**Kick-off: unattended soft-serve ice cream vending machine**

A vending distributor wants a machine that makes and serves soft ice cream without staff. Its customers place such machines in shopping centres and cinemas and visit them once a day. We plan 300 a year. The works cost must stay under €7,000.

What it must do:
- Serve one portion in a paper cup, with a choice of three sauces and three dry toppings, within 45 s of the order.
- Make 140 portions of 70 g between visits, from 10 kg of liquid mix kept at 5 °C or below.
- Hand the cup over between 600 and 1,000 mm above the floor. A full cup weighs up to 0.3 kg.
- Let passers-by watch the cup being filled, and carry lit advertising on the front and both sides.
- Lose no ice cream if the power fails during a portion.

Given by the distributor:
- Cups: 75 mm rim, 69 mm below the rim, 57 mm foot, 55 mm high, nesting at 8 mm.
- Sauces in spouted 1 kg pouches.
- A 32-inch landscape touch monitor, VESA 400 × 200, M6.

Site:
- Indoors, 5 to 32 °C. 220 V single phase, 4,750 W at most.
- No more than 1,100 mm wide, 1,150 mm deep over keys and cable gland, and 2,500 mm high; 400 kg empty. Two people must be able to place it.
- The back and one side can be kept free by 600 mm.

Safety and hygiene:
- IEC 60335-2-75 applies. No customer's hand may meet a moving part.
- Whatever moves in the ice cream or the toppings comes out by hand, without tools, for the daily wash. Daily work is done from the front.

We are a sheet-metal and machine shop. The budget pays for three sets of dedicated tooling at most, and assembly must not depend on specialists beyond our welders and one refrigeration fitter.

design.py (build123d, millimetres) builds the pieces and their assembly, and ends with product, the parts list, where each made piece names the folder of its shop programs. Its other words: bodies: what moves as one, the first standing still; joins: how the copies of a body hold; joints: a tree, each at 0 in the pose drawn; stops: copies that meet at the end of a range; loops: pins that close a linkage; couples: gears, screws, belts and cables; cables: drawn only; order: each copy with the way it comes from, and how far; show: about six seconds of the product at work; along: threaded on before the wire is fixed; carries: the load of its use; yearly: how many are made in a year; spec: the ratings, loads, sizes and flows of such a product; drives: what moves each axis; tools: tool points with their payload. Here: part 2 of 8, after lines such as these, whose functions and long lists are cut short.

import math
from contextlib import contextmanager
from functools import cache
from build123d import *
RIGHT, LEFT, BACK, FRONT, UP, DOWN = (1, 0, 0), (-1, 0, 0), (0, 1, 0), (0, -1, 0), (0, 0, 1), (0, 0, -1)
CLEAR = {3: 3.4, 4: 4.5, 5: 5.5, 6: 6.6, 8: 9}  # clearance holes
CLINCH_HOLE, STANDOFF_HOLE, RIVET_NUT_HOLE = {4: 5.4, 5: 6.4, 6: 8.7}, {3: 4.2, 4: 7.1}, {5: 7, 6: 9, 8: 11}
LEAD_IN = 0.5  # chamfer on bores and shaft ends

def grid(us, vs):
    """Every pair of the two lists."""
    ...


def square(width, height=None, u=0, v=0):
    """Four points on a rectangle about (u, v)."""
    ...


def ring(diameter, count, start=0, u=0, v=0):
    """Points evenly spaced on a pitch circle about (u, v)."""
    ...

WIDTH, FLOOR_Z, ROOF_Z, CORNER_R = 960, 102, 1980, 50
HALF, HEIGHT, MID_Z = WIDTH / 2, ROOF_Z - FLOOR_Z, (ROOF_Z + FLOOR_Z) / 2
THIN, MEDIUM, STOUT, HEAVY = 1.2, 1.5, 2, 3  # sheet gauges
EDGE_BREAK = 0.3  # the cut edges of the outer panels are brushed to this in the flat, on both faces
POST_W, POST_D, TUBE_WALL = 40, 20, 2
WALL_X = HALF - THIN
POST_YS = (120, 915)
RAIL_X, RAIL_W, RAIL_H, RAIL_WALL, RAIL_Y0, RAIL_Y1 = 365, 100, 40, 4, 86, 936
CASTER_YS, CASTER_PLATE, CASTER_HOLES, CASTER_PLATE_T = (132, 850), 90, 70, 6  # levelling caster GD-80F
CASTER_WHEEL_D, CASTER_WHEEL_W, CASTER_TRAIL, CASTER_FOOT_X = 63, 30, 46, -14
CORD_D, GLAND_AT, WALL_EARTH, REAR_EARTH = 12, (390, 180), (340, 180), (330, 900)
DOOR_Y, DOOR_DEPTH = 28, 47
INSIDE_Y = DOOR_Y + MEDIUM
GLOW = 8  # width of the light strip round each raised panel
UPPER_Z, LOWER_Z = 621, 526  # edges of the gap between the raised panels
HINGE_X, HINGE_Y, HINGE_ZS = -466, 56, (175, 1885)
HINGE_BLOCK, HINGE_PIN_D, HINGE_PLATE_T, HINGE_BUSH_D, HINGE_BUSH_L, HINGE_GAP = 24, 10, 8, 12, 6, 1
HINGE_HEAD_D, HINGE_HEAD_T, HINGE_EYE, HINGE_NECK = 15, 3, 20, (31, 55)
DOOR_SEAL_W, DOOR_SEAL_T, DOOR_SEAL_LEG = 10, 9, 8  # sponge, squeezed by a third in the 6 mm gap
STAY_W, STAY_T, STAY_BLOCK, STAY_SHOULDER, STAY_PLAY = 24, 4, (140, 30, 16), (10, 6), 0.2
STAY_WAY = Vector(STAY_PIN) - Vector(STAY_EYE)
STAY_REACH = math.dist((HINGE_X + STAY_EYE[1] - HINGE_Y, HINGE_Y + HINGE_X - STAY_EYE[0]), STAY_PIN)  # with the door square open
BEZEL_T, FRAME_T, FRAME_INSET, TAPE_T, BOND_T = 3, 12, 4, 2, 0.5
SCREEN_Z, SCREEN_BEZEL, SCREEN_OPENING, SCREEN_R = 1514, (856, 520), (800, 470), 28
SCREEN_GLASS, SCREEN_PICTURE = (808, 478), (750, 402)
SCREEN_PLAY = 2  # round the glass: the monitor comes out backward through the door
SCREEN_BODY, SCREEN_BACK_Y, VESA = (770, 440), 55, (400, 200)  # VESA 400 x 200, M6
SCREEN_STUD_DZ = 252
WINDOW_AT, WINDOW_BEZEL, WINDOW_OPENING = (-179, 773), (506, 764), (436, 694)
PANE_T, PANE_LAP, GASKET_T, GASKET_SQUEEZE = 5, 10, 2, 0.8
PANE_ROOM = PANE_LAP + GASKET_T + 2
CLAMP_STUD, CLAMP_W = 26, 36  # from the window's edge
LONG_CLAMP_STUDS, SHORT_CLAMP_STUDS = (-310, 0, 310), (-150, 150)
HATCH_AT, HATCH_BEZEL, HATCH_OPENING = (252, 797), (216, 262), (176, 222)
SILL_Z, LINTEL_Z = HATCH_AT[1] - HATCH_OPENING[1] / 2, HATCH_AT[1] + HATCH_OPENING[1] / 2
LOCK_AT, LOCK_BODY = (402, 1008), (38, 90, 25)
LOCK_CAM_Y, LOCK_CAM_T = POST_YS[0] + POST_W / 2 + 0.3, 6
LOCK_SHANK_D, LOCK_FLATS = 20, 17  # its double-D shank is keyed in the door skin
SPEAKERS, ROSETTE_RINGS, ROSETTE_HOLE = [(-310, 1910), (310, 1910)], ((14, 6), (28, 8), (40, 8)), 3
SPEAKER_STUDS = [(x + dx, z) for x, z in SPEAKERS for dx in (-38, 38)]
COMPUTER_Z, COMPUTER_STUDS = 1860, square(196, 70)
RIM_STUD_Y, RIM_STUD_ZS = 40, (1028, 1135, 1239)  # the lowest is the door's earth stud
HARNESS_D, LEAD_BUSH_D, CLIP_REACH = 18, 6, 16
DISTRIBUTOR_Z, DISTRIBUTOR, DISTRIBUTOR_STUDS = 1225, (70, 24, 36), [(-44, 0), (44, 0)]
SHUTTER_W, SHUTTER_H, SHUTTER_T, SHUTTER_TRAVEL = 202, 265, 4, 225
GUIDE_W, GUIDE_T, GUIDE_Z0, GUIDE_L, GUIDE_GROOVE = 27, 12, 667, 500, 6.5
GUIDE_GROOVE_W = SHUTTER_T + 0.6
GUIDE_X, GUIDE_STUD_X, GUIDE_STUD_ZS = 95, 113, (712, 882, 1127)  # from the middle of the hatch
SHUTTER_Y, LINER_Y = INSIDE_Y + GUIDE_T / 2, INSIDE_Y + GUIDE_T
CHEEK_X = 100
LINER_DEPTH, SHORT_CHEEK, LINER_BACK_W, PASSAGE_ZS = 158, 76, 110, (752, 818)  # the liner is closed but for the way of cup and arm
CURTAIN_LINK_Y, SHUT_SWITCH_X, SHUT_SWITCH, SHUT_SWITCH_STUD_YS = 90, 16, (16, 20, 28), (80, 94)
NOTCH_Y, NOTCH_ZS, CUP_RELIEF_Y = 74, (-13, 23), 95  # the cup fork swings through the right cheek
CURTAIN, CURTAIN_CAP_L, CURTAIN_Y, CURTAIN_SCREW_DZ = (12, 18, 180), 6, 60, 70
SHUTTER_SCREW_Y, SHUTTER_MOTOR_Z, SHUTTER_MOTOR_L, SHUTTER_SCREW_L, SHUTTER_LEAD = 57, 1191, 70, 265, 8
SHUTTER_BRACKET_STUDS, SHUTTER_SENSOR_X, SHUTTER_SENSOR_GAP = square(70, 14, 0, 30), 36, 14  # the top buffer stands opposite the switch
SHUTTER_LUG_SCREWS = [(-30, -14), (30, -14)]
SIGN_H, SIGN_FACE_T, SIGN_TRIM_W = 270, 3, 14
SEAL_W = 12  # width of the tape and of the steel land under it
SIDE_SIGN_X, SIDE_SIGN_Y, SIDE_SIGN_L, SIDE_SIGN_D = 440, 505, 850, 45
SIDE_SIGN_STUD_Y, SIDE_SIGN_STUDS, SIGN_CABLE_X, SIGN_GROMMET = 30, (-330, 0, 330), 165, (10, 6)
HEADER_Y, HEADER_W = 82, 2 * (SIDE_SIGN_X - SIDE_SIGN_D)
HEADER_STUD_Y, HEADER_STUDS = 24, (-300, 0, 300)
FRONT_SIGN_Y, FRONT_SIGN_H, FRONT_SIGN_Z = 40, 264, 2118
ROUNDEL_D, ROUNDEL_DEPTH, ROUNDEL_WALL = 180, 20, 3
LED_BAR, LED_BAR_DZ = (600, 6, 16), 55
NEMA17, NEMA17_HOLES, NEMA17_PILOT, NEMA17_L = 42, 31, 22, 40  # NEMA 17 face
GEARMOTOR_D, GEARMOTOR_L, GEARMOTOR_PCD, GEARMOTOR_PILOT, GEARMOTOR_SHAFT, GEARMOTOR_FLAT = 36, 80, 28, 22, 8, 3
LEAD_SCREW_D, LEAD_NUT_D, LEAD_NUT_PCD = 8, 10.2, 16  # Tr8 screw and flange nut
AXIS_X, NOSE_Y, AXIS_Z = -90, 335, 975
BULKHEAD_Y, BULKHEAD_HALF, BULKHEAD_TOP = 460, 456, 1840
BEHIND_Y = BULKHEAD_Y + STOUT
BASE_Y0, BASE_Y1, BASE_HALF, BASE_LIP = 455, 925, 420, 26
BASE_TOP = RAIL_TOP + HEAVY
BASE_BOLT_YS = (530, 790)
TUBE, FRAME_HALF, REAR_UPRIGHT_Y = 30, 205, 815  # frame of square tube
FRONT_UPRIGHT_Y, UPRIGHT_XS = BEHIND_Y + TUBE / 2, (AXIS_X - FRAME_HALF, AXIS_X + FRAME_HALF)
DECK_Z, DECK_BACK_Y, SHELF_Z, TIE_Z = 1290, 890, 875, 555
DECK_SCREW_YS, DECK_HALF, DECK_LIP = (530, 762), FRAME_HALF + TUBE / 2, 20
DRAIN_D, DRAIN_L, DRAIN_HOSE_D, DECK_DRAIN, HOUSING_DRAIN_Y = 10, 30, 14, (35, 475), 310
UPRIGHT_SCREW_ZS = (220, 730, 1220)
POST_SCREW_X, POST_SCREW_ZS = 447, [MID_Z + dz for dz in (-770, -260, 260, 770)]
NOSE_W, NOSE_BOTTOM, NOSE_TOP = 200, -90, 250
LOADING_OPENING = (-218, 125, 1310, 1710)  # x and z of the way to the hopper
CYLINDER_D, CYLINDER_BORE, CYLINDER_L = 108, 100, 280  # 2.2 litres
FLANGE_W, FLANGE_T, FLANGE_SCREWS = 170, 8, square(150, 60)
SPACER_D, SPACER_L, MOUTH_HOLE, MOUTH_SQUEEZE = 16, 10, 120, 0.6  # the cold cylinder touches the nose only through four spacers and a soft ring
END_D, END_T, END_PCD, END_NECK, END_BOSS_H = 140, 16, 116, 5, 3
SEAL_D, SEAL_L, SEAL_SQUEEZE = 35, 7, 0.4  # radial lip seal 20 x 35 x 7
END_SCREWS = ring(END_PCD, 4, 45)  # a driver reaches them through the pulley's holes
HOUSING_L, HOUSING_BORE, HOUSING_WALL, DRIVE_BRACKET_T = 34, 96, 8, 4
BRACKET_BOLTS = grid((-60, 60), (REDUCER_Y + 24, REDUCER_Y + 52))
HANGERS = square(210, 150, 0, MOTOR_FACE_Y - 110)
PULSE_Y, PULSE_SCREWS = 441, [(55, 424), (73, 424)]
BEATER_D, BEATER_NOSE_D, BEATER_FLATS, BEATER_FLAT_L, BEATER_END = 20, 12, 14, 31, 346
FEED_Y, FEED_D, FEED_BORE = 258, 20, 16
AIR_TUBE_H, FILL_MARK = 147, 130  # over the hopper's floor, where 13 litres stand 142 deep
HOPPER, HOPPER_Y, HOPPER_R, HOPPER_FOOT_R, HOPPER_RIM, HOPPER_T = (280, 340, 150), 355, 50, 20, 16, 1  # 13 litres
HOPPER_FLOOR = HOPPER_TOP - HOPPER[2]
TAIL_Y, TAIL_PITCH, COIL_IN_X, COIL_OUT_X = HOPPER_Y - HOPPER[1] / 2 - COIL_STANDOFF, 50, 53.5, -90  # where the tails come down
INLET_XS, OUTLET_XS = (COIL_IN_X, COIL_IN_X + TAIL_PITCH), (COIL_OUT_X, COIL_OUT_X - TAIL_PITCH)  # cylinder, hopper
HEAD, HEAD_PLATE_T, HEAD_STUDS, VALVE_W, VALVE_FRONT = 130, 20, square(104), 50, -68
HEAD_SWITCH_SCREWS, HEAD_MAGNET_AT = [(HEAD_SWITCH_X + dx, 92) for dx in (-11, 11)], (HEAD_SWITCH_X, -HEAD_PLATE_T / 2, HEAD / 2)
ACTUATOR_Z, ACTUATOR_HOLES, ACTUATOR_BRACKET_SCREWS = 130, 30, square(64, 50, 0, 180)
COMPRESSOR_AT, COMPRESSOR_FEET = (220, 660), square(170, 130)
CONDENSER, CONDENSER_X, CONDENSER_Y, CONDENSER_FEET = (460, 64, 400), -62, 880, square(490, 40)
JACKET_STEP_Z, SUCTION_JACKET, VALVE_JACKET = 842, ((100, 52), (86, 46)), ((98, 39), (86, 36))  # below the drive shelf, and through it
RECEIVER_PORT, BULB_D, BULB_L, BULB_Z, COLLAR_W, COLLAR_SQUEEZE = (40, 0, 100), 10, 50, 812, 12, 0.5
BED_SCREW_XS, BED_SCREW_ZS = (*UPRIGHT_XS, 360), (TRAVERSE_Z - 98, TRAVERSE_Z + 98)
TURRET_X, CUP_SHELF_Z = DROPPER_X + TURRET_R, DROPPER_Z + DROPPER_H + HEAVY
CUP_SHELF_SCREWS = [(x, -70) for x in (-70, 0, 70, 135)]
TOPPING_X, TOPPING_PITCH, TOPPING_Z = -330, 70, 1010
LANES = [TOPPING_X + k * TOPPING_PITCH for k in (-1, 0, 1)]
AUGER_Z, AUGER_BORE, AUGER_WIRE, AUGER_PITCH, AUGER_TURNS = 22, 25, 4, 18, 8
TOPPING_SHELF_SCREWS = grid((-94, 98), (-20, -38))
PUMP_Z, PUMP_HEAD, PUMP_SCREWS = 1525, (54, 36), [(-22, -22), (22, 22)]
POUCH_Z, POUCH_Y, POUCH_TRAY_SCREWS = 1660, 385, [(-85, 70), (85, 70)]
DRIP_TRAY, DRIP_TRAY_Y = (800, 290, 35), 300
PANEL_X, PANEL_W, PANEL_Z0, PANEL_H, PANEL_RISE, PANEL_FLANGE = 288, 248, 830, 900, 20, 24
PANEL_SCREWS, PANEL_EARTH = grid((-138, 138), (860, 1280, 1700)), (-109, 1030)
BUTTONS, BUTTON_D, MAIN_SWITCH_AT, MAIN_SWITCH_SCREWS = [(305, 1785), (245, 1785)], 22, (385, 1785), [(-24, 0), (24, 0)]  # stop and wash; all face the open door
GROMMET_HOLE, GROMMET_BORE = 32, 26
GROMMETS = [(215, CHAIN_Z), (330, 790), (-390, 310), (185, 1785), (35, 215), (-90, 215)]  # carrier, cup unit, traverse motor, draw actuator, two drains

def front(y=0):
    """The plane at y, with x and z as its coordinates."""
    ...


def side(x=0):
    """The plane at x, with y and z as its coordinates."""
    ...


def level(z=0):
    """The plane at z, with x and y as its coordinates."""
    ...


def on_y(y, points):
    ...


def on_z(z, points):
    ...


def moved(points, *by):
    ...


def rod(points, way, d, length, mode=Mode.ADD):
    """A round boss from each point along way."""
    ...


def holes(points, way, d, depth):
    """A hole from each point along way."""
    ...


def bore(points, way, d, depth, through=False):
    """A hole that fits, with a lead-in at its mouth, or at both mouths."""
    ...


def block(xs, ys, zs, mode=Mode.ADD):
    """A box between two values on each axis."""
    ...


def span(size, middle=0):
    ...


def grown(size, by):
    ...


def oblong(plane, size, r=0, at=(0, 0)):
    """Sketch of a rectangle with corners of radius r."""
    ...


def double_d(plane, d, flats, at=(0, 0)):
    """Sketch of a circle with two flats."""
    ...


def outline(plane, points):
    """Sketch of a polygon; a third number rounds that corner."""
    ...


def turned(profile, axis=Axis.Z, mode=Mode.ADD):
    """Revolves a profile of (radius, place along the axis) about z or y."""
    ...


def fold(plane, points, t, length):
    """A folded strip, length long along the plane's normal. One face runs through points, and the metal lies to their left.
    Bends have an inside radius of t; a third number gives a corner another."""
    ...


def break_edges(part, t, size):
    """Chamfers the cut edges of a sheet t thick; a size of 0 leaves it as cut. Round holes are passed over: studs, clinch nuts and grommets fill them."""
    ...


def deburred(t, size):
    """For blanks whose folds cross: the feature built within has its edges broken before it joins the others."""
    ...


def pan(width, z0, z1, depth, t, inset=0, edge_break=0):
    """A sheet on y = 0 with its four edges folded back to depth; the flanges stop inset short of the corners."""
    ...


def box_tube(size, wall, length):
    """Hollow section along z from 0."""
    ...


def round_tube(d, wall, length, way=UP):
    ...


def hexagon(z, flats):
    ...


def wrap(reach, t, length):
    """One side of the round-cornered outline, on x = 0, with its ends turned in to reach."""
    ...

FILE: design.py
def make_hinge_bracket():  # a gooseneck that the door's rim and seal swing into
    post_x, post_y = POST_D - WALL_X - HINGE_X, POST_YS[0] - POST_W / 2 - HINGE_Y
    (inner, outer), eye = HINGE_NECK, HINGE_EYE / 2
    with BuildPart() as part:
        extrude(outline(level(), [(-eye, 0), (-eye, -HINGE_EYE, 12), (outer, -HINGE_EYE, 20), (outer, post_y + 35, 15), (post_x, post_y + 35), (post_x, post_y + 3), (inner, post_y + 3, 8), (inner, 0, 5)]), -HINGE_PLATE_T)
        rod([(0, 0, 0)], DOWN, HINGE_EYE, HINGE_PLATE_T)
        holes([(0, 0, 0)], DOWN, HINGE_BUSH_D, HINGE_PLATE_T)
    return part.part


def make_hinge_bush():
    r = HINGE_PIN_D / 2 + 0.02
    with BuildPart() as part:
        turned([(r, -HINGE_BUSH_L), (HINGE_BUSH_D / 2, -HINGE_BUSH_L), (HINGE_BUSH_D / 2, 0), (9, 0), (9, HINGE_GAP), (r, HINGE_GAP)])
    return part.part


def make_caster_plate():
    with BuildPart() as part:
        extrude(oblong(level(FLOOR_Z), (CASTER_PLATE, CASTER_PLATE), 6), -CASTER_PLATE_T)
        rod([(0, 0, FLOOR_Z - CASTER_PLATE_T)], DOWN, 30, 12)
        holes(on_z(FLOOR_Z, square(CASTER_HOLES)), DOWN, CLEAR[8], CASTER_PLATE_T)
    return part.part


def make_caster_body():
    top, axle = FLOOR_Z - CASTER_PLATE_T, CASTER_WHEEL_D / 2
    with BuildPart() as part:
        loft([oblong(level(z), size, r, (x, 0)) for z, size, r, x in ((12, (94, 76), 34, -5), (50, (92, 76), 35, -4), (74, (79, 75), 37, -1.5), (top, (76, 74), 36, 0))])
        extrude(outline(front(26), [(20, 14), (CASTER_TRAIL + 12, axle - 13, 10), (CASTER_TRAIL + 9, axle + 12, 10), (20, 78)]), 52, dir=FRONT)
        holes([(0, 0, top)], DOWN, 30.1, 12.1)
        holes([(CASTER_TRAIL, -CASTER_WHEEL_W / 2 - 1, axle)], BACK, CASTER_WHEEL_D + 3, CASTER_WHEEL_W + 2)
        holes([(CASTER_TRAIL, -40, axle)], BACK, 8.1, 80)
        holes([(CASTER_FOOT_X, 0, 0)], UP, 54.5, 24)
        holes([(CASTER_FOOT_X, 0, 0)], UP, 12, 76)
        holes([(CASTER_FOOT_X, 0, 40)], UP, 53, 26)
        block((-60, CASTER_FOOT_X), span(50), (40, 66), Mode.SUBTRACT)
    return part.part


def make_caster_wheel():
    with BuildPart() as part:
        rod([(0, -CASTER_WHEEL_W / 2, 0)], BACK, CASTER_WHEEL_D, CASTER_WHEEL_W)
        fillet(part.edges().filter_by(GeomType.CIRCLE), 4)
        rod([(0, -27, 0)], BACK, 8, 54)
    return part.part


def make_caster_foot():
    with BuildPart() as part:
        turned([(0, 0), (27, 0, 2), (27, 18), (6, 18), (6, 40), (24, 40), (24, 50), (6, 50), (6, 76), (0, 76)])
    return part.part


def make_caster_thumbwheel():
    with BuildPart() as part:
        rod([(0, 0, 50)], UP, 52, 16)
        holes(on_z(50, ring(54, 12)), UP, 7, 16)
        holes([(0, 0, 50)], UP, 12, 16)
    return part.part


def make_gland():
    """Its seal is drawn shut on the cord."""
    with BuildPart() as part:
        extrude(hexagon(0, 30), 6)
        turned([(0, -10), (12.5, -10), (12.5, 6), (14, 6), (14, 20, 3), (7, 24), (0, 24)])
        holes([(0, 0, -10)], UP, CORD_D, 34)
    return part.part


def make_thin_nut(d, flats, height):
    with BuildPart() as part:
        extrude(hexagon(0, flats), height)
        holes([(0, 0, 0)], UP, d, height)
    return part.part


def make_door_switch():
    with BuildPart() as part:
        rod([(0, 0, 0)], DOWN, 12, 70)
    return part.part


# ---- Door
WINDOW_STUDS = moved(grid(span(WINDOW_OPENING[0] + 2 * CLAMP_STUD), LONG_CLAMP_STUDS) + grid(SHORT_CLAMP_STUDS, span(WINDOW_OPENING[1] + 2 * CLAMP_STUD)), *WINDOW_AT)
SCREEN_STUDS = square(VESA[0], 2 * SCREEN_STUD_DZ, 0, SCREEN_Z)
GUIDE_STUDS = grid(span(2 * GUIDE_STUD_X, HATCH_AT[0]), GUIDE_STUD_ZS)
SHUTTER_STUDS = moved(SHUTTER_BRACKET_STUDS, HATCH_AT[0], SHUTTER_MOTOR_Z)
PC_STUDS = moved(COMPUTER_STUDS, 0, COMPUTER_Z)
UNIT_STUDS = SPEAKER_STUDS + PC_STUDS + SHUTTER_STUDS + moved(DISTRIBUTOR_STUDS, 0, DISTRIBUTOR_Z)
DOOR_STUDS = WINDOW_STUDS + UNIT_STUDS
SCREEN_CUT_OUT = grown(SCREEN_GLASS, SCREEN_PLAY)
TAPE_INSET = FRAME_INSET - TAPE_T / 2
TAPE_HOLES = [(TAPE_INSET - SCREEN_BEZEL[0] / 2, 1330), (WINDOW_AT[0] - WINDOW_BEZEL[0] / 2 + TAPE_INSET, 1143), (180, HATCH_AT[1] - HATCH_BEZEL[1] / 2 + TAPE_INSET)]
STRIP_HOLES = [(108, UPPER_Z + GLOW / 2), (116, LOWER_Z - GLOW / 2)]


def make_door_skin():
    with BuildPart() as part:
        with BuildSketch(front()):
            with Locations((0, MID_Z)):
                RectangleRounded(*grown((WIDTH, HEIGHT), -MEDIUM), CORNER_R - MEDIUM)
            for at, size in (((0, SCREEN_Z), SCREEN_CUT_OUT), (WINDOW_AT, grown(WINDOW_OPENING, PANE_ROOM)), (HATCH_AT, HATCH_OPENING)):
                with Locations(at):
                    RectangleRounded(*size, 2, mode=Mode.SUBTRACT)
        extrude(amount=-MEDIUM)
        extrude(double_d(front(), LOCK_SHANK_D + 0.5, LOCK_FLATS + 0.3, LOCK_AT), -MEDIUM, mode=Mode.SUBTRACT)
        for points, d in ((DOOR_STUDS + GUIDE_STUDS, 4), (SCREEN_STUDS, 5), (SPEAKERS, 50), (TAPE_HOLES + STRIP_HOLES, LEAD_BUSH_D)):
            holes(on_y(0, points), BACK, d, MEDIUM)
    return part.part


def make_lock_rim(edge_break=EDGE_BREAK):
    with BuildPart() as part:
        wrap(HALF, MEDIUM, DOOR_DEPTH)
        break_edges(part, MEDIUM, edge_break)
    return part.part


def make_hinge_rim(edge_break=EDGE_BREAK):
    middle = DOOR_Y + DOOR_DEPTH / 2
    with BuildPart() as part:
        wrap(HALF, MEDIUM, DOOR_DEPTH)
        holes([(0, HINGE_Y - middle, z - MID_Z) for z in HINGE_ZS], RIGHT, CLEAR[6], MEDIUM)
        holes([(0, RIM_STUD_Y - middle, z - MID_Z) for z in RIM_STUD_ZS], RIGHT, 4, MEDIUM)
        break_edges(part, MEDIUM, edge_break)
    return part.part


def raised_panel(z0, z1, window_z, edge_break):
    """A pink panel between z0 and z1 with its flanges, notched for the window from its edge at window_z."""
    r, width = CORNER_R - GLOW, WIDTH - 2 * GLOW
    pan(width, z0, z1, DOOR_Y, THIN, r, edge_break)
    with deburred(THIN, edge_break):
        extrude(oblong(front(), grown((width, z1 - z0), -2 * THIN), r - 2 * THIN, (0, (z0 + z1) / 2)), -THIN)
    block((-HALF + CORNER_R, WINDOW_AT[0] + WINDOW_OPENING[0] / 2 + PANE_ROOM), (0, DOOR_Y), span(4 * THIN, window_z), Mode.SUBTRACT)
    extrude(oblong(front(), WINDOW_OPENING, 2, WINDOW_AT), -THIN, mode=Mode.SUBTRACT)


def make_upper_panel(edge_break=EDGE_BREAK):
    with BuildPart() as part:
        raised_panel(UPPER_Z + GLOW, ROOF_Z - GLOW, UPPER_Z + GLOW, edge_break)
        extrude(oblong(front(), SCREEN_CUT_OUT, 2, (0, SCREEN_Z)), -THIN, mode=Mode.SUBTRACT)
        extrude(oblong(front(), HATCH_OPENING, 2, HATCH_AT), -THIN, mode=Mode.SUBTRACT)
        holes(on_y(0, [LOCK_AT]), BACK, 29, THIN)
        holes(on_y(0, TAPE_HOLES), BACK, 4, THIN)
        holes(on_y(0, SPEAKERS + [p for x, z in SPEAKERS for d, n in ROSETTE_RINGS for p in ring(d, n, d * 7.5, x, z)]), BACK, ROSETTE_HOLE, THIN)
        if edge_break:
            chamfer(part.edges(Select.LAST).filter_by(GeomType.CIRCLE), edge_break)
    return part.part


def make_lower_panel(edge_break=EDGE_BREAK):
    with BuildPart() as part:
        raised_panel(FLOOR_Z + GLOW, LOWER_Z - GLOW, LOWER_Z - GLOW, edge_break)
    return part.part


def make_edge_light(z0, z1):
    """Silicone LED strip, laid round a raised panel from one side of the window to the other."""
    size, at = (WIDTH, z1 - z0), (0, (z0 + z1) / 2)
    with BuildPart() as part:
        extrude(oblong(front(), size, CORNER_R, at), -DOOR_Y)
        extrude(oblong(front(), grown(size, -GLOW), CORNER_R - GLOW, at), -DOOR_Y, mode=Mode.SUBTRACT)
        extrude(oblong(front(), grown(WINDOW_OPENING, PANE_ROOM), 0, WINDOW_AT), -DOOR_Y, mode=Mode.SUBTRACT)
    return part.part


def frame(outside, r, inside, inner_r, t):
    """A flat frame in front of y = 0."""
    extrude(oblong(front(), outside, r), t)
    extrude(oblong(front(), inside, inner_r), t, mode=Mode.SUBTRACT)


def make_screen_bezel():
    with BuildPart() as part:
        frame(SCREEN_BEZEL, SCREEN_R, SCREEN_OPENING, 8, BEZEL_T)
    return part.part


def make_window_bezel():
    with BuildPart() as part:
        frame(WINDOW_BEZEL, 3, WINDOW_OPENING, 2, BEZEL_T)
    return part.part


def make_hatch_bezel():
    with BuildPart() as part:
        frame(HATCH_BEZEL, 6, HATCH_OPENING, 4, BEZEL_T)
    return part.part


SCREEN_FRAME = (grown(SCREEN_BEZEL, -FRAME_INSET), SCREEN_R - FRAME_INSET, SCREEN_CUT_OUT, 6)
WINDOW_FRAME = (grown(WINDOW_BEZEL, -FRAME_INSET), FRAME_INSET, WINDOW_OPENING, 2)
HATCH_FRAME = (grown(HATCH_BEZEL, -FRAME_INSET), FRAME_INSET, HATCH_OPENING, 4)


def make_foam_tape(sizes):  # lets a light frame grow on the steel
    with BuildPart() as part:
        frame(*sizes, BOND_T)
    return part.part


def make_screen_light_frame():
    with BuildPart() as part:
        frame(*SCREEN_FRAME, FRAME_T)
    return part.part


def make_window_light_frame():
    with BuildPart() as part:
        frame(*WINDOW_FRAME, FRAME_T)
    return part.part


def make_hatch_light_frame():
    with BuildPart() as part:
        frame(*HATCH_FRAME, FRAME_T)
    return part.part


def make_led_tape(bezel, r):
    with BuildPart() as part:
        frame(grown(bezel, TAPE_T - FRAME_INSET), r + TAPE_T, grown(bezel, -FRAME_INSET), r, FRAME_T - 2)
    return part.part


def make_touchscreen():
    with BuildPart() as part:
        extrude(oblong(front(-0.5), SCREEN_GLASS, 6), FRAME_T - 1)
        block(span(SCREEN_BODY[0]), (-0.5, SCREEN_BACK_Y), span(SCREEN_BODY[1]))
        extrude(oblong(front(0.5 - FRAME_T), SCREEN_PICTURE), -2, mode=Mode.SUBTRACT)
        holes(on_y(SCREEN_BACK_Y, square(*VESA)), FRONT, 6, 12)
    return part.part


def make_screen_panel():
    with BuildPart() as part:
        extrude(oblong(front(0.5 - FRAME_T), SCREEN_PICTURE), -2)
    return part.part


def make_screen_bracket():
    rise, knee, end = SCREEN_BACK_Y - INSIDE_Y, SCREEN_BODY[1] / 2 + 8, SCREEN_STUD_DZ + 12
    with BuildPart() as part:
        fold(side(-20), [(0, end), (0, knee), (rise, knee), (rise, -knee), (0, -knee), (0, -end)], STOUT, 40)
        holes([(0, 0, z) for z in span(2 * SCREEN_STUD_DZ)], BACK, CLEAR[6], STOUT)
        holes([(0, rise, z) for z in span(VESA[1])], BACK, 7.5, STOUT)
    return part.part


def make_computer():
    with BuildPart() as part:
        block(span(212), (0, 2), span(100))
        block(span(176), (2, 32), span(110))
        for x in range(-75, 76, 15):
            block(span(3, x), (32, 38), span(110))
        holes(on_y(0, COMPUTER_STUDS), BACK, 5, 2)
    return part.part


def make_distributor():
    with BuildPart() as part:
        block(span(100), (0, 2), span(16))
        block(span(DISTRIBUTOR[0]), (0, DISTRIBUTOR[1]), span(DISTRIBUTOR[2]))
        holes(on_y(0, DISTRIBUTOR_STUDS), BACK, 5, 2)
    return part.part


def make_speaker():
    with BuildPart() as part:
        extrude(oblong(front(), (90, 62), 28), -2)
        turned([(0, 2), (28, 2), (16, 16), (20, 16), (20, 28), (0, 28)], Axis.Y)
        turned([(0, 0), (25, 0), (8, 12), (0, 10)], Axis.Y, Mode.SUBTRACT)
        holes(on_y(0, moved(SPEAKER_STUDS[:2], -SPEAKERS[0][0], -SPEAKERS[0][1])), BACK, 5, 2)
    return part.part


def make_pane():
    with BuildPart() as part:
        extrude(oblong(front(GASKET_T), grown(WINDOW_OPENING, PANE_LAP), 2), -PANE_T)
    return part.part


def make_pane_gasket():
    with BuildPart() as part:
        extrude(oblong(front(), grown(WINDOW_OPENING, PANE_LAP + GASKET_T), 4), -PANE_T - 2 * GASKET_T)
        extrude(oblong(front(), WINDOW_OPENING), -PANE_T - 2 * GASKET_T, mode=Mode.SUBTRACT)
        extrude(oblong(front(GASKET_T), grown(WINDOW_OPENING, PANE_LAP), 2), -PANE_T, mode=Mode.SUBTRACT)
    return part.part


def pane_clamp(length, studs):
    """A Z strip along z; x = 0 is the window's edge, y = 0 the inside of the door."""
    foot, web = THIN + PANE_T + 2 * GASKET_T - GASKET_SQUEEZE - INSIDE_Y, PANE_LAP + GASKET_T
    fold(level(-length / 2), [(0, foot), (web, foot), (web, 0), (CLAMP_W, 0)], THIN, length)
    holes([(CLAMP_STUD, 0, z) for z in studs], BACK, CLEAR[5], THIN)


def make_long_pane_clamp():
    with BuildPart() as part:
        pane_clamp(WINDOW_OPENING[1] - 4, LONG_CLAMP_STUDS)
    return part.part


def make_short_pane_clamp():
    with BuildPart() as part:
        pane_clamp(WINDOW_OPENING[0] - 4, SHORT_CLAMP_STUDS)
    return part.part


def make_hinge_block():  # welded into the corner of rim and skin
    wall = MEDIUM - HALF - HINGE_X
    with BuildPart() as part:
        block((wall, HINGE_BLOCK / 2), (INSIDE_Y - HINGE_Y, HINGE_EYE / 2), span(HINGE_BLOCK))
        bore([(0, 0, HINGE_BLOCK / 2)], DOWN, HINGE_PIN_D, HINGE_BLOCK, True)
        holes([(wall, 0, 0)], RIGHT, 6, -wall)
    return part.part


def make_hinge_pin():  # it hangs by its head on the block; the lock screw's tip in its groove keeps it from rising
    r, head, neck, tip = HINGE_PIN_D / 2 - 0.02, HINGE_HEAD_D / 2, HINGE_BLOCK / 2, -HINGE_BLOCK / 2 - 10
    top = neck + HINGE_HEAD_T
    with BuildPart() as part:
        turned([(0, tip), (r - 1, tip), (r, tip + 1), (r, -3.1), (3.4, -3.1), (3.4, 3.1), (r, 3.1), (r, neck), (head, neck), (head, top - LEAD_IN), (head - LEAD_IN, top), (0, top)])
    return part.part


def make_door_seal():  # bonded inside the door's rim; its round nose presses on the lands
    size, at = grown((WIDTH, HEIGHT), -MEDIUM), (0, MID_Z)
    with BuildPart() as part:
        extrude(oblong(front(DOOR_SEAL_T), size, CORNER_R - MEDIUM, at), DOOR_SEAL_T + DOOR_SEAL_LEG)
        extrude(oblong(front(DOOR_SEAL_T), grown(size, -DOOR_SEAL_W), CORNER_R - MEDIUM - DOOR_SEAL_W, at), DOOR_SEAL_T + DOOR_SEAL_LEG, mode=Mode.SUBTRACT)
        fillet(part.edges().group_by(Axis.Y)[-1], 4)
    return part.part

def make_door_stay():  # the end of its slot stops the door at 90 degrees, long before the rim can meet the cabinet
    width, end = STAY_SHOULDER[0] + 2 * STAY_PLAY, STAY_REACH - STAY_PLAY
    with BuildPart() as part:
        with BuildSketch():
            SlotCenterPoint((end / 2 + 2, 0), (0, 0), STAY_W)
            SlotCenterPoint(((STAY_WAY.length - 10 + end) / 2, 0), (end, 0), width, mode=Mode.SUBTRACT)
            Circle(width / 2, mode=Mode.SUBTRACT)
        extrude(amount=STAY_T)
    return part.part


def make_stay_block():  # welded along the door's bottom corner, or on the floor against a base rail
    length, width, height = STAY_BLOCK
    with BuildPart() as part:
        block((width / 2 - length, width / 2), span(width), (-height, 0))
        holes([(0, 0, 0)], DOWN, 8, height)
    return part.part


def make_stay_screw():  # ISO 7379; its shoulder stands on z = 0
    r, length = STAY_SHOULDER[0] / 2, STAY_SHOULDER[1]
    with BuildPart() as part:
        turned([(0, length + 7), (8, length + 7), (8, length), (r, length), (r, 0), (4, 0), (4, -12.5), (3.5, -13), (0, -13)])
        extrude(hexagon(length + 7, 5), -4, mode=Mode.SUBTRACT)
    return part.part


def make_cable_clip(d):
    with BuildPart() as part:
        rod([(d / 2 + 1, CLIP_REACH, -6)], UP, d + 2, 12)
        block((0, 2), (-6, CLIP_REACH), span(12))
        holes([(d / 2 + 1, CLIP_REACH, -6)], UP, d, 12)
        holes([(0, 0, 0)], RIGHT, CLEAR[4], 2)
    return part.part


def make_lead_bush():
    r = LEAD_BUSH_D / 2 + 0.1
    with BuildPart() as part:
        turned([(r - 1, -MEDIUM), (r, -MEDIUM), (r, 0), (r + 1.5, 0), (r + 1.5, 1), (r - 1, 1)])
    return part.part


def make_earth_lug():
    with BuildPart() as part:
        rod([(0, 0, 0)], UP, 9.5, 1)
        block(span(4), (0, 9), (0, 1))
        rod([(0, 8, 2.5)], BACK, 5, 9)
        holes([(0, 0, 0)], UP, 4.3, 1)
    return part.part


def make_lock_body():
    width, height, proud = LOCK_BODY
    with BuildPart() as part:
        extrude(oblong(front(-0.3), (width, height), 3), proud - 0.3)
        chamfer(part.faces().sort_by(Axis.Y)[0].edges(), 2)
        extrude(oblong(front(-proud), (width - 10, height - 10), 2), -1, mode=Mode.SUBTRACT)
        rod([(0, -0.3, 0)], BACK, 28, DOOR_Y + 0.3)
        extrude(double_d(front(DOOR_Y), LOCK_SHANK_D, LOCK_FLATS), -70)
        holes([(0, -proud, 0)], BACK, 12.1, 150)
        holes([(0, -proud, 0)], BACK, 20.1, 12)
    return part.part


def make_lock_barrel():
    proud = LOCK_BODY[2]
    with BuildPart() as part:
        rod([(0, -proud - 2, 0)], BACK, 20, 14)
        rod([(0, -proud, 0)], BACK, 12, proud + LOCK_CAM_Y)
        block(span(8), (LOCK_CAM_Y, LOCK_CAM_Y + LOCK_CAM_T - 0.2), span(8))
        holes([(0, LOCK_CAM_Y + LOCK_CAM_T, 0)], FRONT, 5, 14)
        block(span(2), (-proud - 2, -proud + 8), span(8), Mode.SUBTRACT)
    return part.part


def make_keys():
    """The key in the lock, with the spare keys that hang from it."""
    y = -LOCK_BODY[2] - 24
    with BuildPart() as part:
        block(span(2), (y + 10, y + 32), span(8))
        rod([(-1, y + 6, 0)], RIGHT, 24, 2)
        for x, z, tilt in ((0, -15, 90), (2, -72, 60)):
            with Locations(Pos(x, y, z) * Rot(0, 0, tilt - 90) * Rot(90, 0, 0)):
                Torus(15, 1)
        for x, z, turn in ((0, -40, 40), (-2, -96, 20), (4, -99, -50)):
            plane = Plane((x, y, z), x_dir=(math.cos(math.radians(turn)), math.sin(math.radians(turn)), 0), z_dir=(math.sin(math.radians(turn)), -math.cos(math.radians(turn)), 0))
            extrude(outline(plane, [(-12, 14, 8), (-12, -10, 6), (-4, -12), (-4, -48), (0, -52), (4, -46), (2, -38), (4, -30), (4, -12), (12, -10, 6), (12, 14, 8)]), 1.2, both=True)
    return part.part


def make_lock_cam():  # hooks behind the corner post
    reach = WALL_X - LOCK_AT[0] - 4
    with BuildPart() as part:
        extrude(outline(front(), [(-16, -16, 12), (reach, -9, 6), (reach, 9, 6), (-16, 16, 12)]), -LOCK_CAM_T)
        extrude(oblong(front(), (8.2, 8.2)), -LOCK_CAM_T, mode=Mode.SUBTRACT)
    return part.part


# ---- Hatch
def make_hatch_collar():
    x, z = HATCH_OPENING[0] / 2, HATCH_OPENING[1] / 2
    with BuildPart() as part:
        fold(front(DOOR_Y), [(-x, -z), (-x, z), (x, z)], THIN, DOOR_Y - THIN)
    return part.part


def cheek(hand):
    """A side wall of the hatch, with a flange on the shutter guide."""
    points = [(hand * CHEEK_X, LINER_DEPTH), (hand * CHEEK_X, 0), (hand * (GUIDE_X + GUIDE_W), 0)]
    fold(level(-HATCH_OPENING[1] / 2 - THIN), points[::hand], THIN, HATCH_OPENING[1] + 2 * THIN)
    holes([(hand * GUIDE_STUD_X, 0, z - HATCH_AT[1]) for z in GUIDE_STUD_ZS[:2]], BACK, CLEAR[5], THIN)
    holes([(hand * CHEEK_X, CURTAIN_Y - LINER_Y, z) for z in span(2 * CURTAIN_SCREW_DZ)], (hand, 0, 0), CLEAR[3], THIN)


def make_left_cheek():  # its upper rear corner is cut away, for the cup to swing in
    top, low = HATCH_OPENING[1] / 2 + THIN, PASSAGE_ZS[0] - HATCH_AT[1]
    with BuildPart() as part:
        cheek(-1)
        extrude(outline(side(-CHEEK_X), [(LINER_DEPTH, top), (SHORT_CHEEK, top), (SHORT_CHEEK, low, 8), (LINER_DEPTH, low)]), THIN, both=True, mode=Mode.SUBTRACT)
    return part.part


def make_right_cheek():
    (low, high), relief_z = NOTCH_ZS, PASSAGE_ZS[0] - HATCH_AT[1]  # the relief under the notch lets the cup by
    notch = [(LINER_DEPTH, high), (NOTCH_Y, high, 8), (NOTCH_Y, low, 8), (CUP_RELIEF_Y, low, 4), (CUP_RELIEF_Y, relief_z, 6), (LINER_DEPTH, relief_z)]
    with BuildPart() as part:
        cheek(1)
        extrude(outline(side(CHEEK_X), notch), THIN, both=True, mode=Mode.SUBTRACT)
    return part.part


def make_hatch_sill():  # turned up at the back as far as the cup's foot
    with BuildPart() as part:
        fold(side(-CHEEK_X), [(0, -THIN), (LINER_DEPTH, -THIN), (LINER_DEPTH, PASSAGE_ZS[0] - SILL_Z)], THIN, 2 * CHEEK_X)
    return part.part


CURTAIN_LEAD_HOLES = [(x, CURTAIN_Y) for x in span(2 * CHEEK_X - 18)]
SHUT_SWITCH_STUDS = [(SHUT_SWITCH_X, y) for y in SHUT_SWITCH_STUD_YS]


def make_hatch_lintel():  # turned down at the back as far as the arm, inside the cup's circle
    with BuildPart() as part:
        fold(side(-LINER_BACK_W / 2), [(LINER_DEPTH, PASSAGE_ZS[1] - LINTEL_Z), (LINER_DEPTH, THIN), (0, THIN)], THIN, LINER_BACK_W)
        block(span(2 * CHEEK_X), (0, LINER_DEPTH - 2 * THIN), (0, THIN))
        holes(on_z(0, moved(CURTAIN_LEAD_HOLES, 0, -LINER_Y)), UP, SIGN_GROMMET[0], THIN)
        holes(on_z(0, moved(SHUT_SWITCH_STUDS, 0, -LINER_Y)), UP, 4, THIN)
    return part.part


def make_shut_switch():
    """It stands on the lintel, and looks up at the lug of the shut shutter."""
    width, depth, height = SHUT_SWITCH
    with BuildPart() as part:
        block(span(width, SHUT_SWITCH_X), span(depth, SHUTTER_SCREW_Y + 3), (0, height))
        block(span(width, SHUT_SWITCH_X), (SHUTTER_SCREW_Y, SHUT_SWITCH_STUD_YS[1] + 7), (0, HEAVY))
        holes(on_z(0, SHUT_SWITCH_STUDS), UP, CLEAR[4], HEAVY)
    return part.part


def make_light_curtain():
    """One bar of the pair, on x = 0, looking along x."""
    with BuildPart() as part:
        block((0, CURTAIN[0]), span(CURTAIN[1]), span(CURTAIN[2]))
        block((CURTAIN[0] - 1, CURTAIN[0]), span(9), span(CURTAIN[2] - 2 * CURTAIN_CAP_L), Mode.SUBTRACT)
        for z in span(CURTAIN[2] - CURTAIN_CAP_L):
            block((0, CURTAIN[0] + 1), span(CURTAIN[1] + 2), span(CURTAIN_CAP_L, z))
        holes([(0, 0, z) for z in span(2 * CURTAIN_SCREW_DZ)], RIGHT, 3, 7)
    return part.part


def make_shutter_buffer():
    with BuildPart() as part:
        block(span(100), (0, GUIDE_T), (-10, 0))
    return part.part


def make_shutter_guide():
    with BuildPart() as part:
        block((0, GUIDE_W), span(GUIDE_T), (0, GUIDE_L))
        block((0, GUIDE_GROOVE), span(GUIDE_GROOVE_W), (0, GUIDE_L), Mode.SUBTRACT)
        holes([(GUIDE_STUD_X - GUIDE_X, -GUIDE_T / 2, z - GUIDE_Z0) for z in GUIDE_STUD_ZS], BACK, CLEAR[4], GUIDE_T)
    return part.part


def make_shutter():
    with BuildPart() as part:
        extrude(oblong(front(-SHUTTER_T / 2), (SHUTTER_W, SHUTTER_H), 3, (0, -SHUTTER_H / 2)), -SHUTTER_T)
        holes(on_y(-SHUTTER_T / 2, SHUTTER_LUG_SCREWS), BACK, CLEAR[4], SHUTTER_T)
    return part.part


def make_shutter_lug():  # carries the nut
    y, screw_y = SHUTTER_T / 2, SHUTTER_SCREW_Y - SHUTTER_Y
    with BuildPart() as part:
        fold(side(-44), [(screw_y + 14, 0), (y, 0), (y, -24)], HEAVY, 88)
        holes(on_y(y, SHUTTER_LUG_SCREWS), BACK, CLEAR[4], HEAVY)
        holes([(0, screw_y, 0)], DOWN, LEAD_NUT_D + 0.2, HEAVY)
        holes(on_z(0, ring(LEAD_NUT_PCD, 2, 0, 0, screw_y)), DOWN, 3, HEAVY)
    return part.part


def make_shutter_motor_bracket():
    screw_y = SHUTTER_SCREW_Y - INSIDE_Y
    with BuildPart() as part:
        fold(side(-46), [(0, 44), (0, -STOUT), (screw_y + 22, -STOUT)], STOUT, 92)
        holes(on_y(0, SHUTTER_BRACKET_STUDS), BACK, CLEAR[5], STOUT)
        holes([(0, screw_y, 0)], DOWN, NEMA17_PILOT + 0.3, STOUT)
        holes(on_z(0, square(NEMA17_HOLES, v=screw_y)), DOWN, CLEAR[3], STOUT)
        holes([(SHUTTER_SENSOR_X, screw_y, 0)], DOWN, 8.4, STOUT)
        holes([(-SHUTTER_SENSOR_X, screw_y, 0)], DOWN, CLEAR[4], STOUT)
    return part.part


# ---- Roof signs
def make_side_sign_box(edge_break=EDGE_BREAK):
    """Its back lies on y = 0, and it opens toward +y, where two return lips carry the face."""
    half, depth, inset = SIDE_SIGN_L / 2, SIDE_SIGN_D - 2 * SIGN_FACE_T - BOND_T, 2.5 * THIN  # the flanges stop short of each other's bends, as a relief
    with BuildPart() as part:
        with deburred(THIN, edge_break):
            fold(level(inset), [(-half, depth), (-half, 0), (half, 0), (half, depth)], THIN, SIGN_H - 2 * inset)
        with deburred(THIN, edge_break):
            fold(side(inset - half), [(depth, SIGN_H - SEAL_W), (depth, SIGN_H), (0, SIGN_H), (0, 0), (depth, 0), (depth, SEAL_W)], THIN, SIDE_SIGN_L - 2 * inset)
        holes([(x, SIDE_SIGN_D - SIDE_SIGN_STUD_Y, 0) for x in SIDE_SIGN_STUDS], UP, 5, THIN)
        holes([(-SIGN_CABLE_X, SIDE_SIGN_D - SIDE_SIGN_STUD_Y, 0)], UP, SIGN_GROMMET[0], THIN)
    return part.part


def make_side_sign_seal():  # lets the face grow on the steel
    with BuildPart() as part:
        frame((SIDE_SIGN_L, SIGN_H), 2, grown((SIDE_SIGN_L, SIGN_H), -SEAL_W), 1, BOND_T)
    return part.part


def make_side_sign_face():
    with BuildPart() as part:
        extrude(oblong(front(), (SIDE_SIGN_L, SIGN_H), 2), SIGN_FACE_T)
    return part.part


def make_side_sign_trim():
    with BuildPart() as part:
        frame((SIDE_SIGN_L, SIGN_H), 2, grown((SIDE_SIGN_L, SIGN_H), -SIGN_TRIM_W), 1, SIGN_FACE_T)
    return part.part


def make_header(edge_break=EDGE_BREAK):
    with BuildPart() as part:
        fold(side(-HEADER_W / 2), [(20, SIGN_H), (0, SIGN_H), (0, 0), (40, 0)], THIN, HEADER_W)
        holes([(x, HEADER_STUD_Y, 0) for x in HEADER_STUDS], UP, 5, THIN)
        holes([(SIGN_CABLE_X, HEADER_STUD_Y, 0)], UP, SIGN_GROMMET[0], THIN)
        holes([(SIGN_CABLE_X, 0, FRONT_SIGN_Z - ROOF_Z)], BACK, SIGN_GROMMET[0], THIN)
        break_edges(part, THIN, edge_break)
    return part.part


def stadium(inset=0):
    with BuildSketch(front()) as sketch:
        SlotOverall(HEADER_W - 2 * inset, FRONT_SIGN_H - 2 * inset)
    return sketch.sketch


def make_front_sign_rim(edge_break=EDGE_BREAK):
    """One half, rolled from strip."""
    depth = HEADER_Y - FRONT_SIGN_Y - 2 * SIGN_FACE_T - BOND_T - THIN
    with BuildPart() as part:
        extrude(stadium(), depth)
        extrude(stadium(THIN), depth, mode=Mode.SUBTRACT)
        split(bisect_by=Plane.YZ)
        break_edges(part, THIN, edge_break)
    return part.part


def make_front_sign_land():  # welded on the rim's edge, to carry the face
    with BuildPart() as part:
        extrude(stadium(), THIN)
        extrude(stadium(SEAL_W), THIN, mode=Mode.SUBTRACT)
    return part.part


def make_front_sign_seal():
    with BuildPart() as part:
        extrude(stadium(), BOND_T)
        extrude(stadium(SEAL_W), BOND_T, mode=Mode.SUBTRACT)
    return part.part


def make_front_sign_face():
    with BuildPart() as part:
        extrude(stadium(), SIGN_FACE_T)
    return part.part


def make_front_sign_trim():
    with BuildPart() as part:
        extrude(stadium(), SIGN_FACE_T)
        extrude(stadium(SIGN_TRIM_W), SIGN_FACE_T, mode=Mode.SUBTRACT)
    return part.part


def make_roundel_ring():
    with BuildPart() as part:
        round_tube(ROUNDEL_D, ROUNDEL_WALL, ROUNDEL_DEPTH)
    return part.part


def make_roundel_face():
    with BuildPart() as part:
        rod([(0, 0, 0)], DOWN, ROUNDEL_D - 2 * ROUNDEL_WALL - 0.2, SIGN_FACE_T)
    return part.part


def make_led_bar():
    with BuildPart() as part:
        block(span(LED_BAR[0]), (0, LED_BAR[1]), span(LED_BAR[2]))
    return part.part


# ---- Freezer frame and bulkhead
RAIL_L = REAR_UPRIGHT_Y - FRONT_UPRIGHT_Y - TUBE
UPRIGHT_L = DECK_Z - THIN - BASE_TOP
BASE_BOLTS = grid((-RAIL_X, RAIL_X), BASE_BOLT_YS)
COMPRESSOR_BOLTS = moved(COMPRESSOR_FEET, *COMPRESSOR_AT)
CONDENSER_BOLTS = moved(CONDENSER_FEET, CONDENSER_X, CONDENSER_Y)


def make_freezer_base():
    between = RAIL_X - RAIL_W / 2 - 5
    with BuildPart() as part:
        fold(side(-between), [(BASE_Y1, -BASE_LIP), (BASE_Y1, 0), (BASE_Y0, 0), (BASE_Y0, -BASE_LIP)], HEAVY, 2 * between)
        block(span(2 * BASE_HALF), (BASE_Y0 + 2 * HEAVY, BASE_Y1 - 2 * HEAVY), (-HEAVY, 0))
        holes(on_z(0, BASE_BOLTS), DOWN, 7.5, HEAVY)
        holes(on_z(0, COMPRESSOR_BOLTS + CONDENSER_BOLTS), DOWN, CLINCH_HOLE[6], HEAVY)
    return part.part


def make_front_upright():
    with BuildPart() as part:
        box_tube((TUBE, TUBE), TUBE_WALL, UPRIGHT_L)
        holes([(0, -TUBE / 2, z - BASE_TOP) for z in UPRIGHT_SCREW_ZS + BED_SCREW_ZS], BACK, RIVET_NUT_HOLE[5], TUBE_WALL)
    return part.part


def make_rear_upright():
    with BuildPart() as part:
        box_tube((TUBE, TUBE), TUBE_WALL, UPRIGHT_L)
    return part.part


def make_deck_rail():
    with BuildPart() as part:
        box_tube((TUBE, TUBE), TUBE_WALL, RAIL_L)
        holes([(0, -TUBE / 2, y - BEHIND_Y - TUBE) for y in DECK_SCREW_YS], BACK, RIVET_NUT_HOLE[5], TUBE_WALL)
    return part.part


def make_shelf_rail():
    with BuildPart() as part:
        box_tube((TUBE, TUBE), TUBE_WALL, RAIL_L)
    return part.part


def make_frame_tie():
    with BuildPart() as part:
        box_tube((TUBE, TUBE), TUBE_WALL, 2 * FRAME_HALF - TUBE)
    return part.part


def make_drive_shelf():
    """Under the freezer's datum, with its top on z = 0."""
    y0, y1, half = BEHIND_Y + TUBE - NOSE_Y - 8, REAR_UPRIGHT_Y - TUBE / 2 - NOSE_Y - 3, FRAME_HALF - TUBE / 2
    with BuildPart() as part:
        fold(side(-half), [(y1, -TUBE), (y1, 0), (y0, 0), (y0, -TUBE)], HEAVY, 2 * half)
        holes(on_z(0, HANGERS), DOWN, CLEAR[8], HEAVY)
        holes(on_z(0, BRACKET_BOLTS), DOWN, CLINCH_HOLE[6], HEAVY)
        holes(on_z(0, PULSE_SCREWS), DOWN, CLINCH_HOLE[5], HEAVY)
        holes([(0, HOUSING_DRAIN_Y, 0)], DOWN, 18, HEAVY)
        for xs, (_, neck), y in ((INLET_XS, VALVE_JACKET, TAIL_Y), (OUTLET_XS, SUCTION_JACKET, TAIL_Y + BULB_D / 2)):
            extrude(oblong(level(), grown(neck, 2), 15, (sum(xs) / 2, y)), -HEAVY, mode=Mode.SUBTRACT)
    return part.part


UPRIGHT_SCREWS = grid(UPRIGHT_XS, UPRIGHT_SCREW_ZS)
POST_SCREWS = grid((-POST_SCREW_X, POST_SCREW_X), POST_SCREW_ZS)
BED_SCREWS = grid(BED_SCREW_XS, BED_SCREW_ZS)
SHELF_SCREWS = moved(CUP_SHELF_SCREWS, TURRET_X, CUP_SHELF_Z), moved(TOPPING_SHELF_SCREWS, TOPPING_X, TOPPING_Z), moved(POUCH_TRAY_SCREWS, TOPPING_X, POUCH_Z)
FRONT_SCREWS, BACK_SCREWS = BED_SCREWS[4:] + sum(SHELF_SCREWS, []), moved(PANEL_SCREWS, PANEL_X, 0)  # by the side of the bulkhead that they go in from
AUGER_MOTOR_SCREWS = [p for x in LANES for p in ring(GEARMOTOR_PCD, 4, 45, x, TOPPING_Z + AUGER_Z)]
SAUCE_PUMP_SCREWS = [p for x in LANES for p in moved(PUMP_SCREWS, x, PUMP_Z)]


def make_bulkhead():
    x0, x1, z0, z1 = LOADING_OPENING
    notch, foot = BASE_TOP + 21, -HINGE_X - HINGE_NECK[1] - 3  # it slides in past the lower hinge
    with BuildPart() as part:
        extrude(outline(front(), [(-foot, BASE_TOP + 1), (BASE_HALF, BASE_TOP + 1), (BASE_HALF, notch), (BULKHEAD_HALF, notch), (BULKHEAD_HALF, BULKHEAD_TOP, 5),
                                  (-BULKHEAD_HALF, BULKHEAD_TOP, 5), (-BULKHEAD_HALF, notch), (-foot, notch)]), -STOUT)
        extrude(oblong(front(), (x1 - x0, z1 - z0), 25, ((x0 + x1) / 2, (z0 + z1) / 2)), -STOUT, mode=Mode.SUBTRACT)
        extrude(oblong(front(), (FLANGE_W + 10, 172), 5, (AXIS_X, AXIS_Z)), -STOUT, mode=Mode.SUBTRACT)
        for points, d in ((UPRIGHT_SCREWS + POST_SCREWS + BED_SCREWS[:4], CLEAR[6]), (AUGER_MOTOR_SCREWS, CLEAR[3]), (SAUCE_PUMP_SCREWS, CLINCH_HOLE[4]), (GROMMETS, GROMMET_HOLE),
                          (FRONT_SCREWS + BACK_SCREWS, CLINCH_HOLE[5]), (BUTTONS, BUTTON_D + 0.5), ([MAIN_SWITCH_AT], 32), (moved(MAIN_SWITCH_SCREWS, *MAIN_SWITCH_AT), CLEAR[4]),
                          ([(x, TOPPING_Z + AUGER_Z) for x in LANES], GEARMOTOR_PILOT + 0.2), ([(x, PUMP_Z) for x in LANES], 34)):
            holes(on_y(0, points), BACK, d, STOUT)
    return part.part


def make_nose():
    with BuildPart() as part:
        pan(NOSE_W, NOSE_BOTTOM, NOSE_TOP, BULKHEAD_Y - NOSE_Y, STOUT)
        for points, d in (([(0, 0)], MOUTH_HOLE), (HEAD_STUDS, CLEAR[8]), (FLANGE_SCREWS, CLEAR[6]), (ACTUATOR_BRACKET_SCREWS, CLINCH_HOLE[5]), (HEAD_SWITCH_SCREWS, CLINCH_HOLE[4])):
            holes(on_y(0, points), BACK, d, STOUT)
    return part.part


def make_grommet(hole, inside, grip):
    r = hole / 2
    with BuildPart() as part:
        turned([(inside / 2, -2), (r + 3, -2), (r + 3, 0), (r, 0), (r, grip), (r + 0.8, grip), (r - 1, grip + 3), (inside / 2, grip + 3)])
    return part.part


def make_drip_tray():
    length, width, height = DRIP_TRAY
    with BuildPart() as part:
        fold(side(-length / 2), [(-width / 2, height), (-width / 2, 0), (width / 2, 0), (width / 2, height)], THIN, length)
    return part.part


def make_drip_tray_end():
    with BuildPart() as part:
        block((0, THIN), span(DRIP_TRAY[1]), (0, DRIP_TRAY[2]))
    return part.part


# ---- Freezing cylinder and hopper, about the freezer's datum
def make_cylinder():
    with BuildPart() as part:
        round_tube(CYLINDER_D, (CYLINDER_D - CYLINDER_BORE) / 2, CYLINDER_L - END_NECK, BACK)
        holes([(0, FEED_Y, CYLINDER_D / 2)], DOWN, FEED_D + 0.2, 10)
    return part.part


def make_cylinder_flange():
    with BuildPart() as part:
        extrude(oblong(front(), (FLANGE_W, HEAD), 8), -FLANGE_T)
        for points, d in (([(0, 0)], CYLINDER_D + 0.4), (HEAD_STUDS, 8), (FLANGE_SCREWS, 5)):
            holes(on_y(0, points), BACK, d, FLANGE_T)
    return part.part


def make_flange_spacer():
    with BuildPart() as part:
        round_tube(SPACER_D, (SPACER_D - CLEAR[5]) / 2, SPACER_L)
    return part.part


def make_mouth_ring():  # closes the gap between cylinder and nose
    outside, inside = MOUTH_HOLE + 2 * MOUTH_SQUEEZE, CYLINDER_D - 2 * MOUTH_SQUEEZE
    with BuildPart() as part:
        round_tube(outside, (outside - inside) / 2, STOUT, BACK)
    return part.part


def make_cylinder_end():  # its neck is butt-welded right through, so that the bore has no crevice; its boss centres the drive housing
    inside, outside, boss, shaft, back = CYLINDER_BORE / 2, CYLINDER_D / 2, (HOUSING_BORE - 0.05) / 2, BEATER_D / 2 + 1, END_T + END_BOSS_H
    with BuildPart() as part:
        turned([(inside, -END_NECK), (outside, -END_NECK), (outside, 0), (END_D / 2, 0), (END_D / 2, END_T - 1), (END_D / 2 - 1, END_T), (boss, END_T), (boss, back - LEAD_IN), (boss - LEAD_IN, back),
                (shaft, back), (shaft, SEAL_L), (SEAL_D / 2, SEAL_L), (SEAL_D / 2, 1), (SEAL_D / 2 + 1, 0), (inside - 3, 0), (inside, -3)], Axis.Y)
        holes(on_y(END_T, END_SCREWS), FRONT, 6, END_T)
    return part.part


def make_shaft_seal():  # its lip runs on the plain shaft, wherever the beater floats; it is hooked out of the cylinder's end for washing
    lip, outside = BEATER_D / 2 - SEAL_SQUEEZE, SEAL_D / 2 + SEAL_SQUEEZE
    with BuildPart() as part:
        turned([(lip, 1), (lip, 3), (11, SEAL_L), (outside, SEAL_L), (outside, 1), (15, 1), (15, 4.5), (12.5, 4.5), (12, 1)], Axis.Y)
    return part.part


def make_feed_tube():
    with BuildPart() as part:
        round_tube(FEED_D, (FEED_D - FEED_BORE) / 2, HOPPER_FLOOR + HOPPER_T - CYLINDER_BORE / 2 - 0.5)
    return part.part


def make_air_tube():  # the cross hole meters the mix, the bore lets air in, and the groove marks how far to fill
    r, outside, top = FEED_BORE / 2 - 0.1, FEED_D / 2, AIR_TUBE_H
    mark = [(outside, FILL_MARK - 1), (outside - 0.5, FILL_MARK - 1), (outside - 0.5, FILL_MARK + 1), (outside, FILL_MARK + 1)]
    with BuildPart() as part:
        turned([(5, -20), (r - 0.5, -20), (r, -19), (r, 0), (outside, 0), *mark, (outside, top - 1), (outside - 1, top), (5, top)])
        holes([(outside, 0, 9)], LEFT, 3.5, 7)
    return part.part


def hopper_form(inset, top):
    """The pan's shape from its floor to top, inset from the outside; z = 0 is the underside of the rim."""
    with BuildPart() as form:
        extrude(oblong(level(top), grown(HOPPER[:2], -inset), HOPPER_R - inset), inset - top - HOPPER[2])
        fillet(form.edges().group_by(Axis.Z)[0], HOPPER_FOOT_R - inset)
    return form.part

def drawn_hopper(rim):
    """The pan as it leaves the press, with a flange that is rim wide."""
    mouth = lambda z: [e for e in part.edges().filter_by_position(Axis.Z, z, z) if all(abs(v.X) <= HOPPER[0] / 2 and abs(v.Y) <= HOPPER[1] / 2 for v in e.vertices())]
    with BuildPart() as part:
        add(hopper_form(0, 0))
        extrude(oblong(level(), grown(HOPPER[:2], rim), HOPPER_R + HOPPER_RIM), HOPPER_T)
        fillet(mouth(0), 6)
        add(hopper_form(HOPPER_T, HOPPER_T), mode=Mode.SUBTRACT)
        fillet(mouth(HOPPER_T), 6 + HOPPER_T)
    return part.part


def make_hopper():
    with BuildPart() as part:
        add(drawn_hopper(HOPPER_RIM))
        holes([(0, FEED_Y - HOPPER_Y, -HOPPER[2])], UP, FEED_D + 0.2, HOPPER_T)
    return part.part
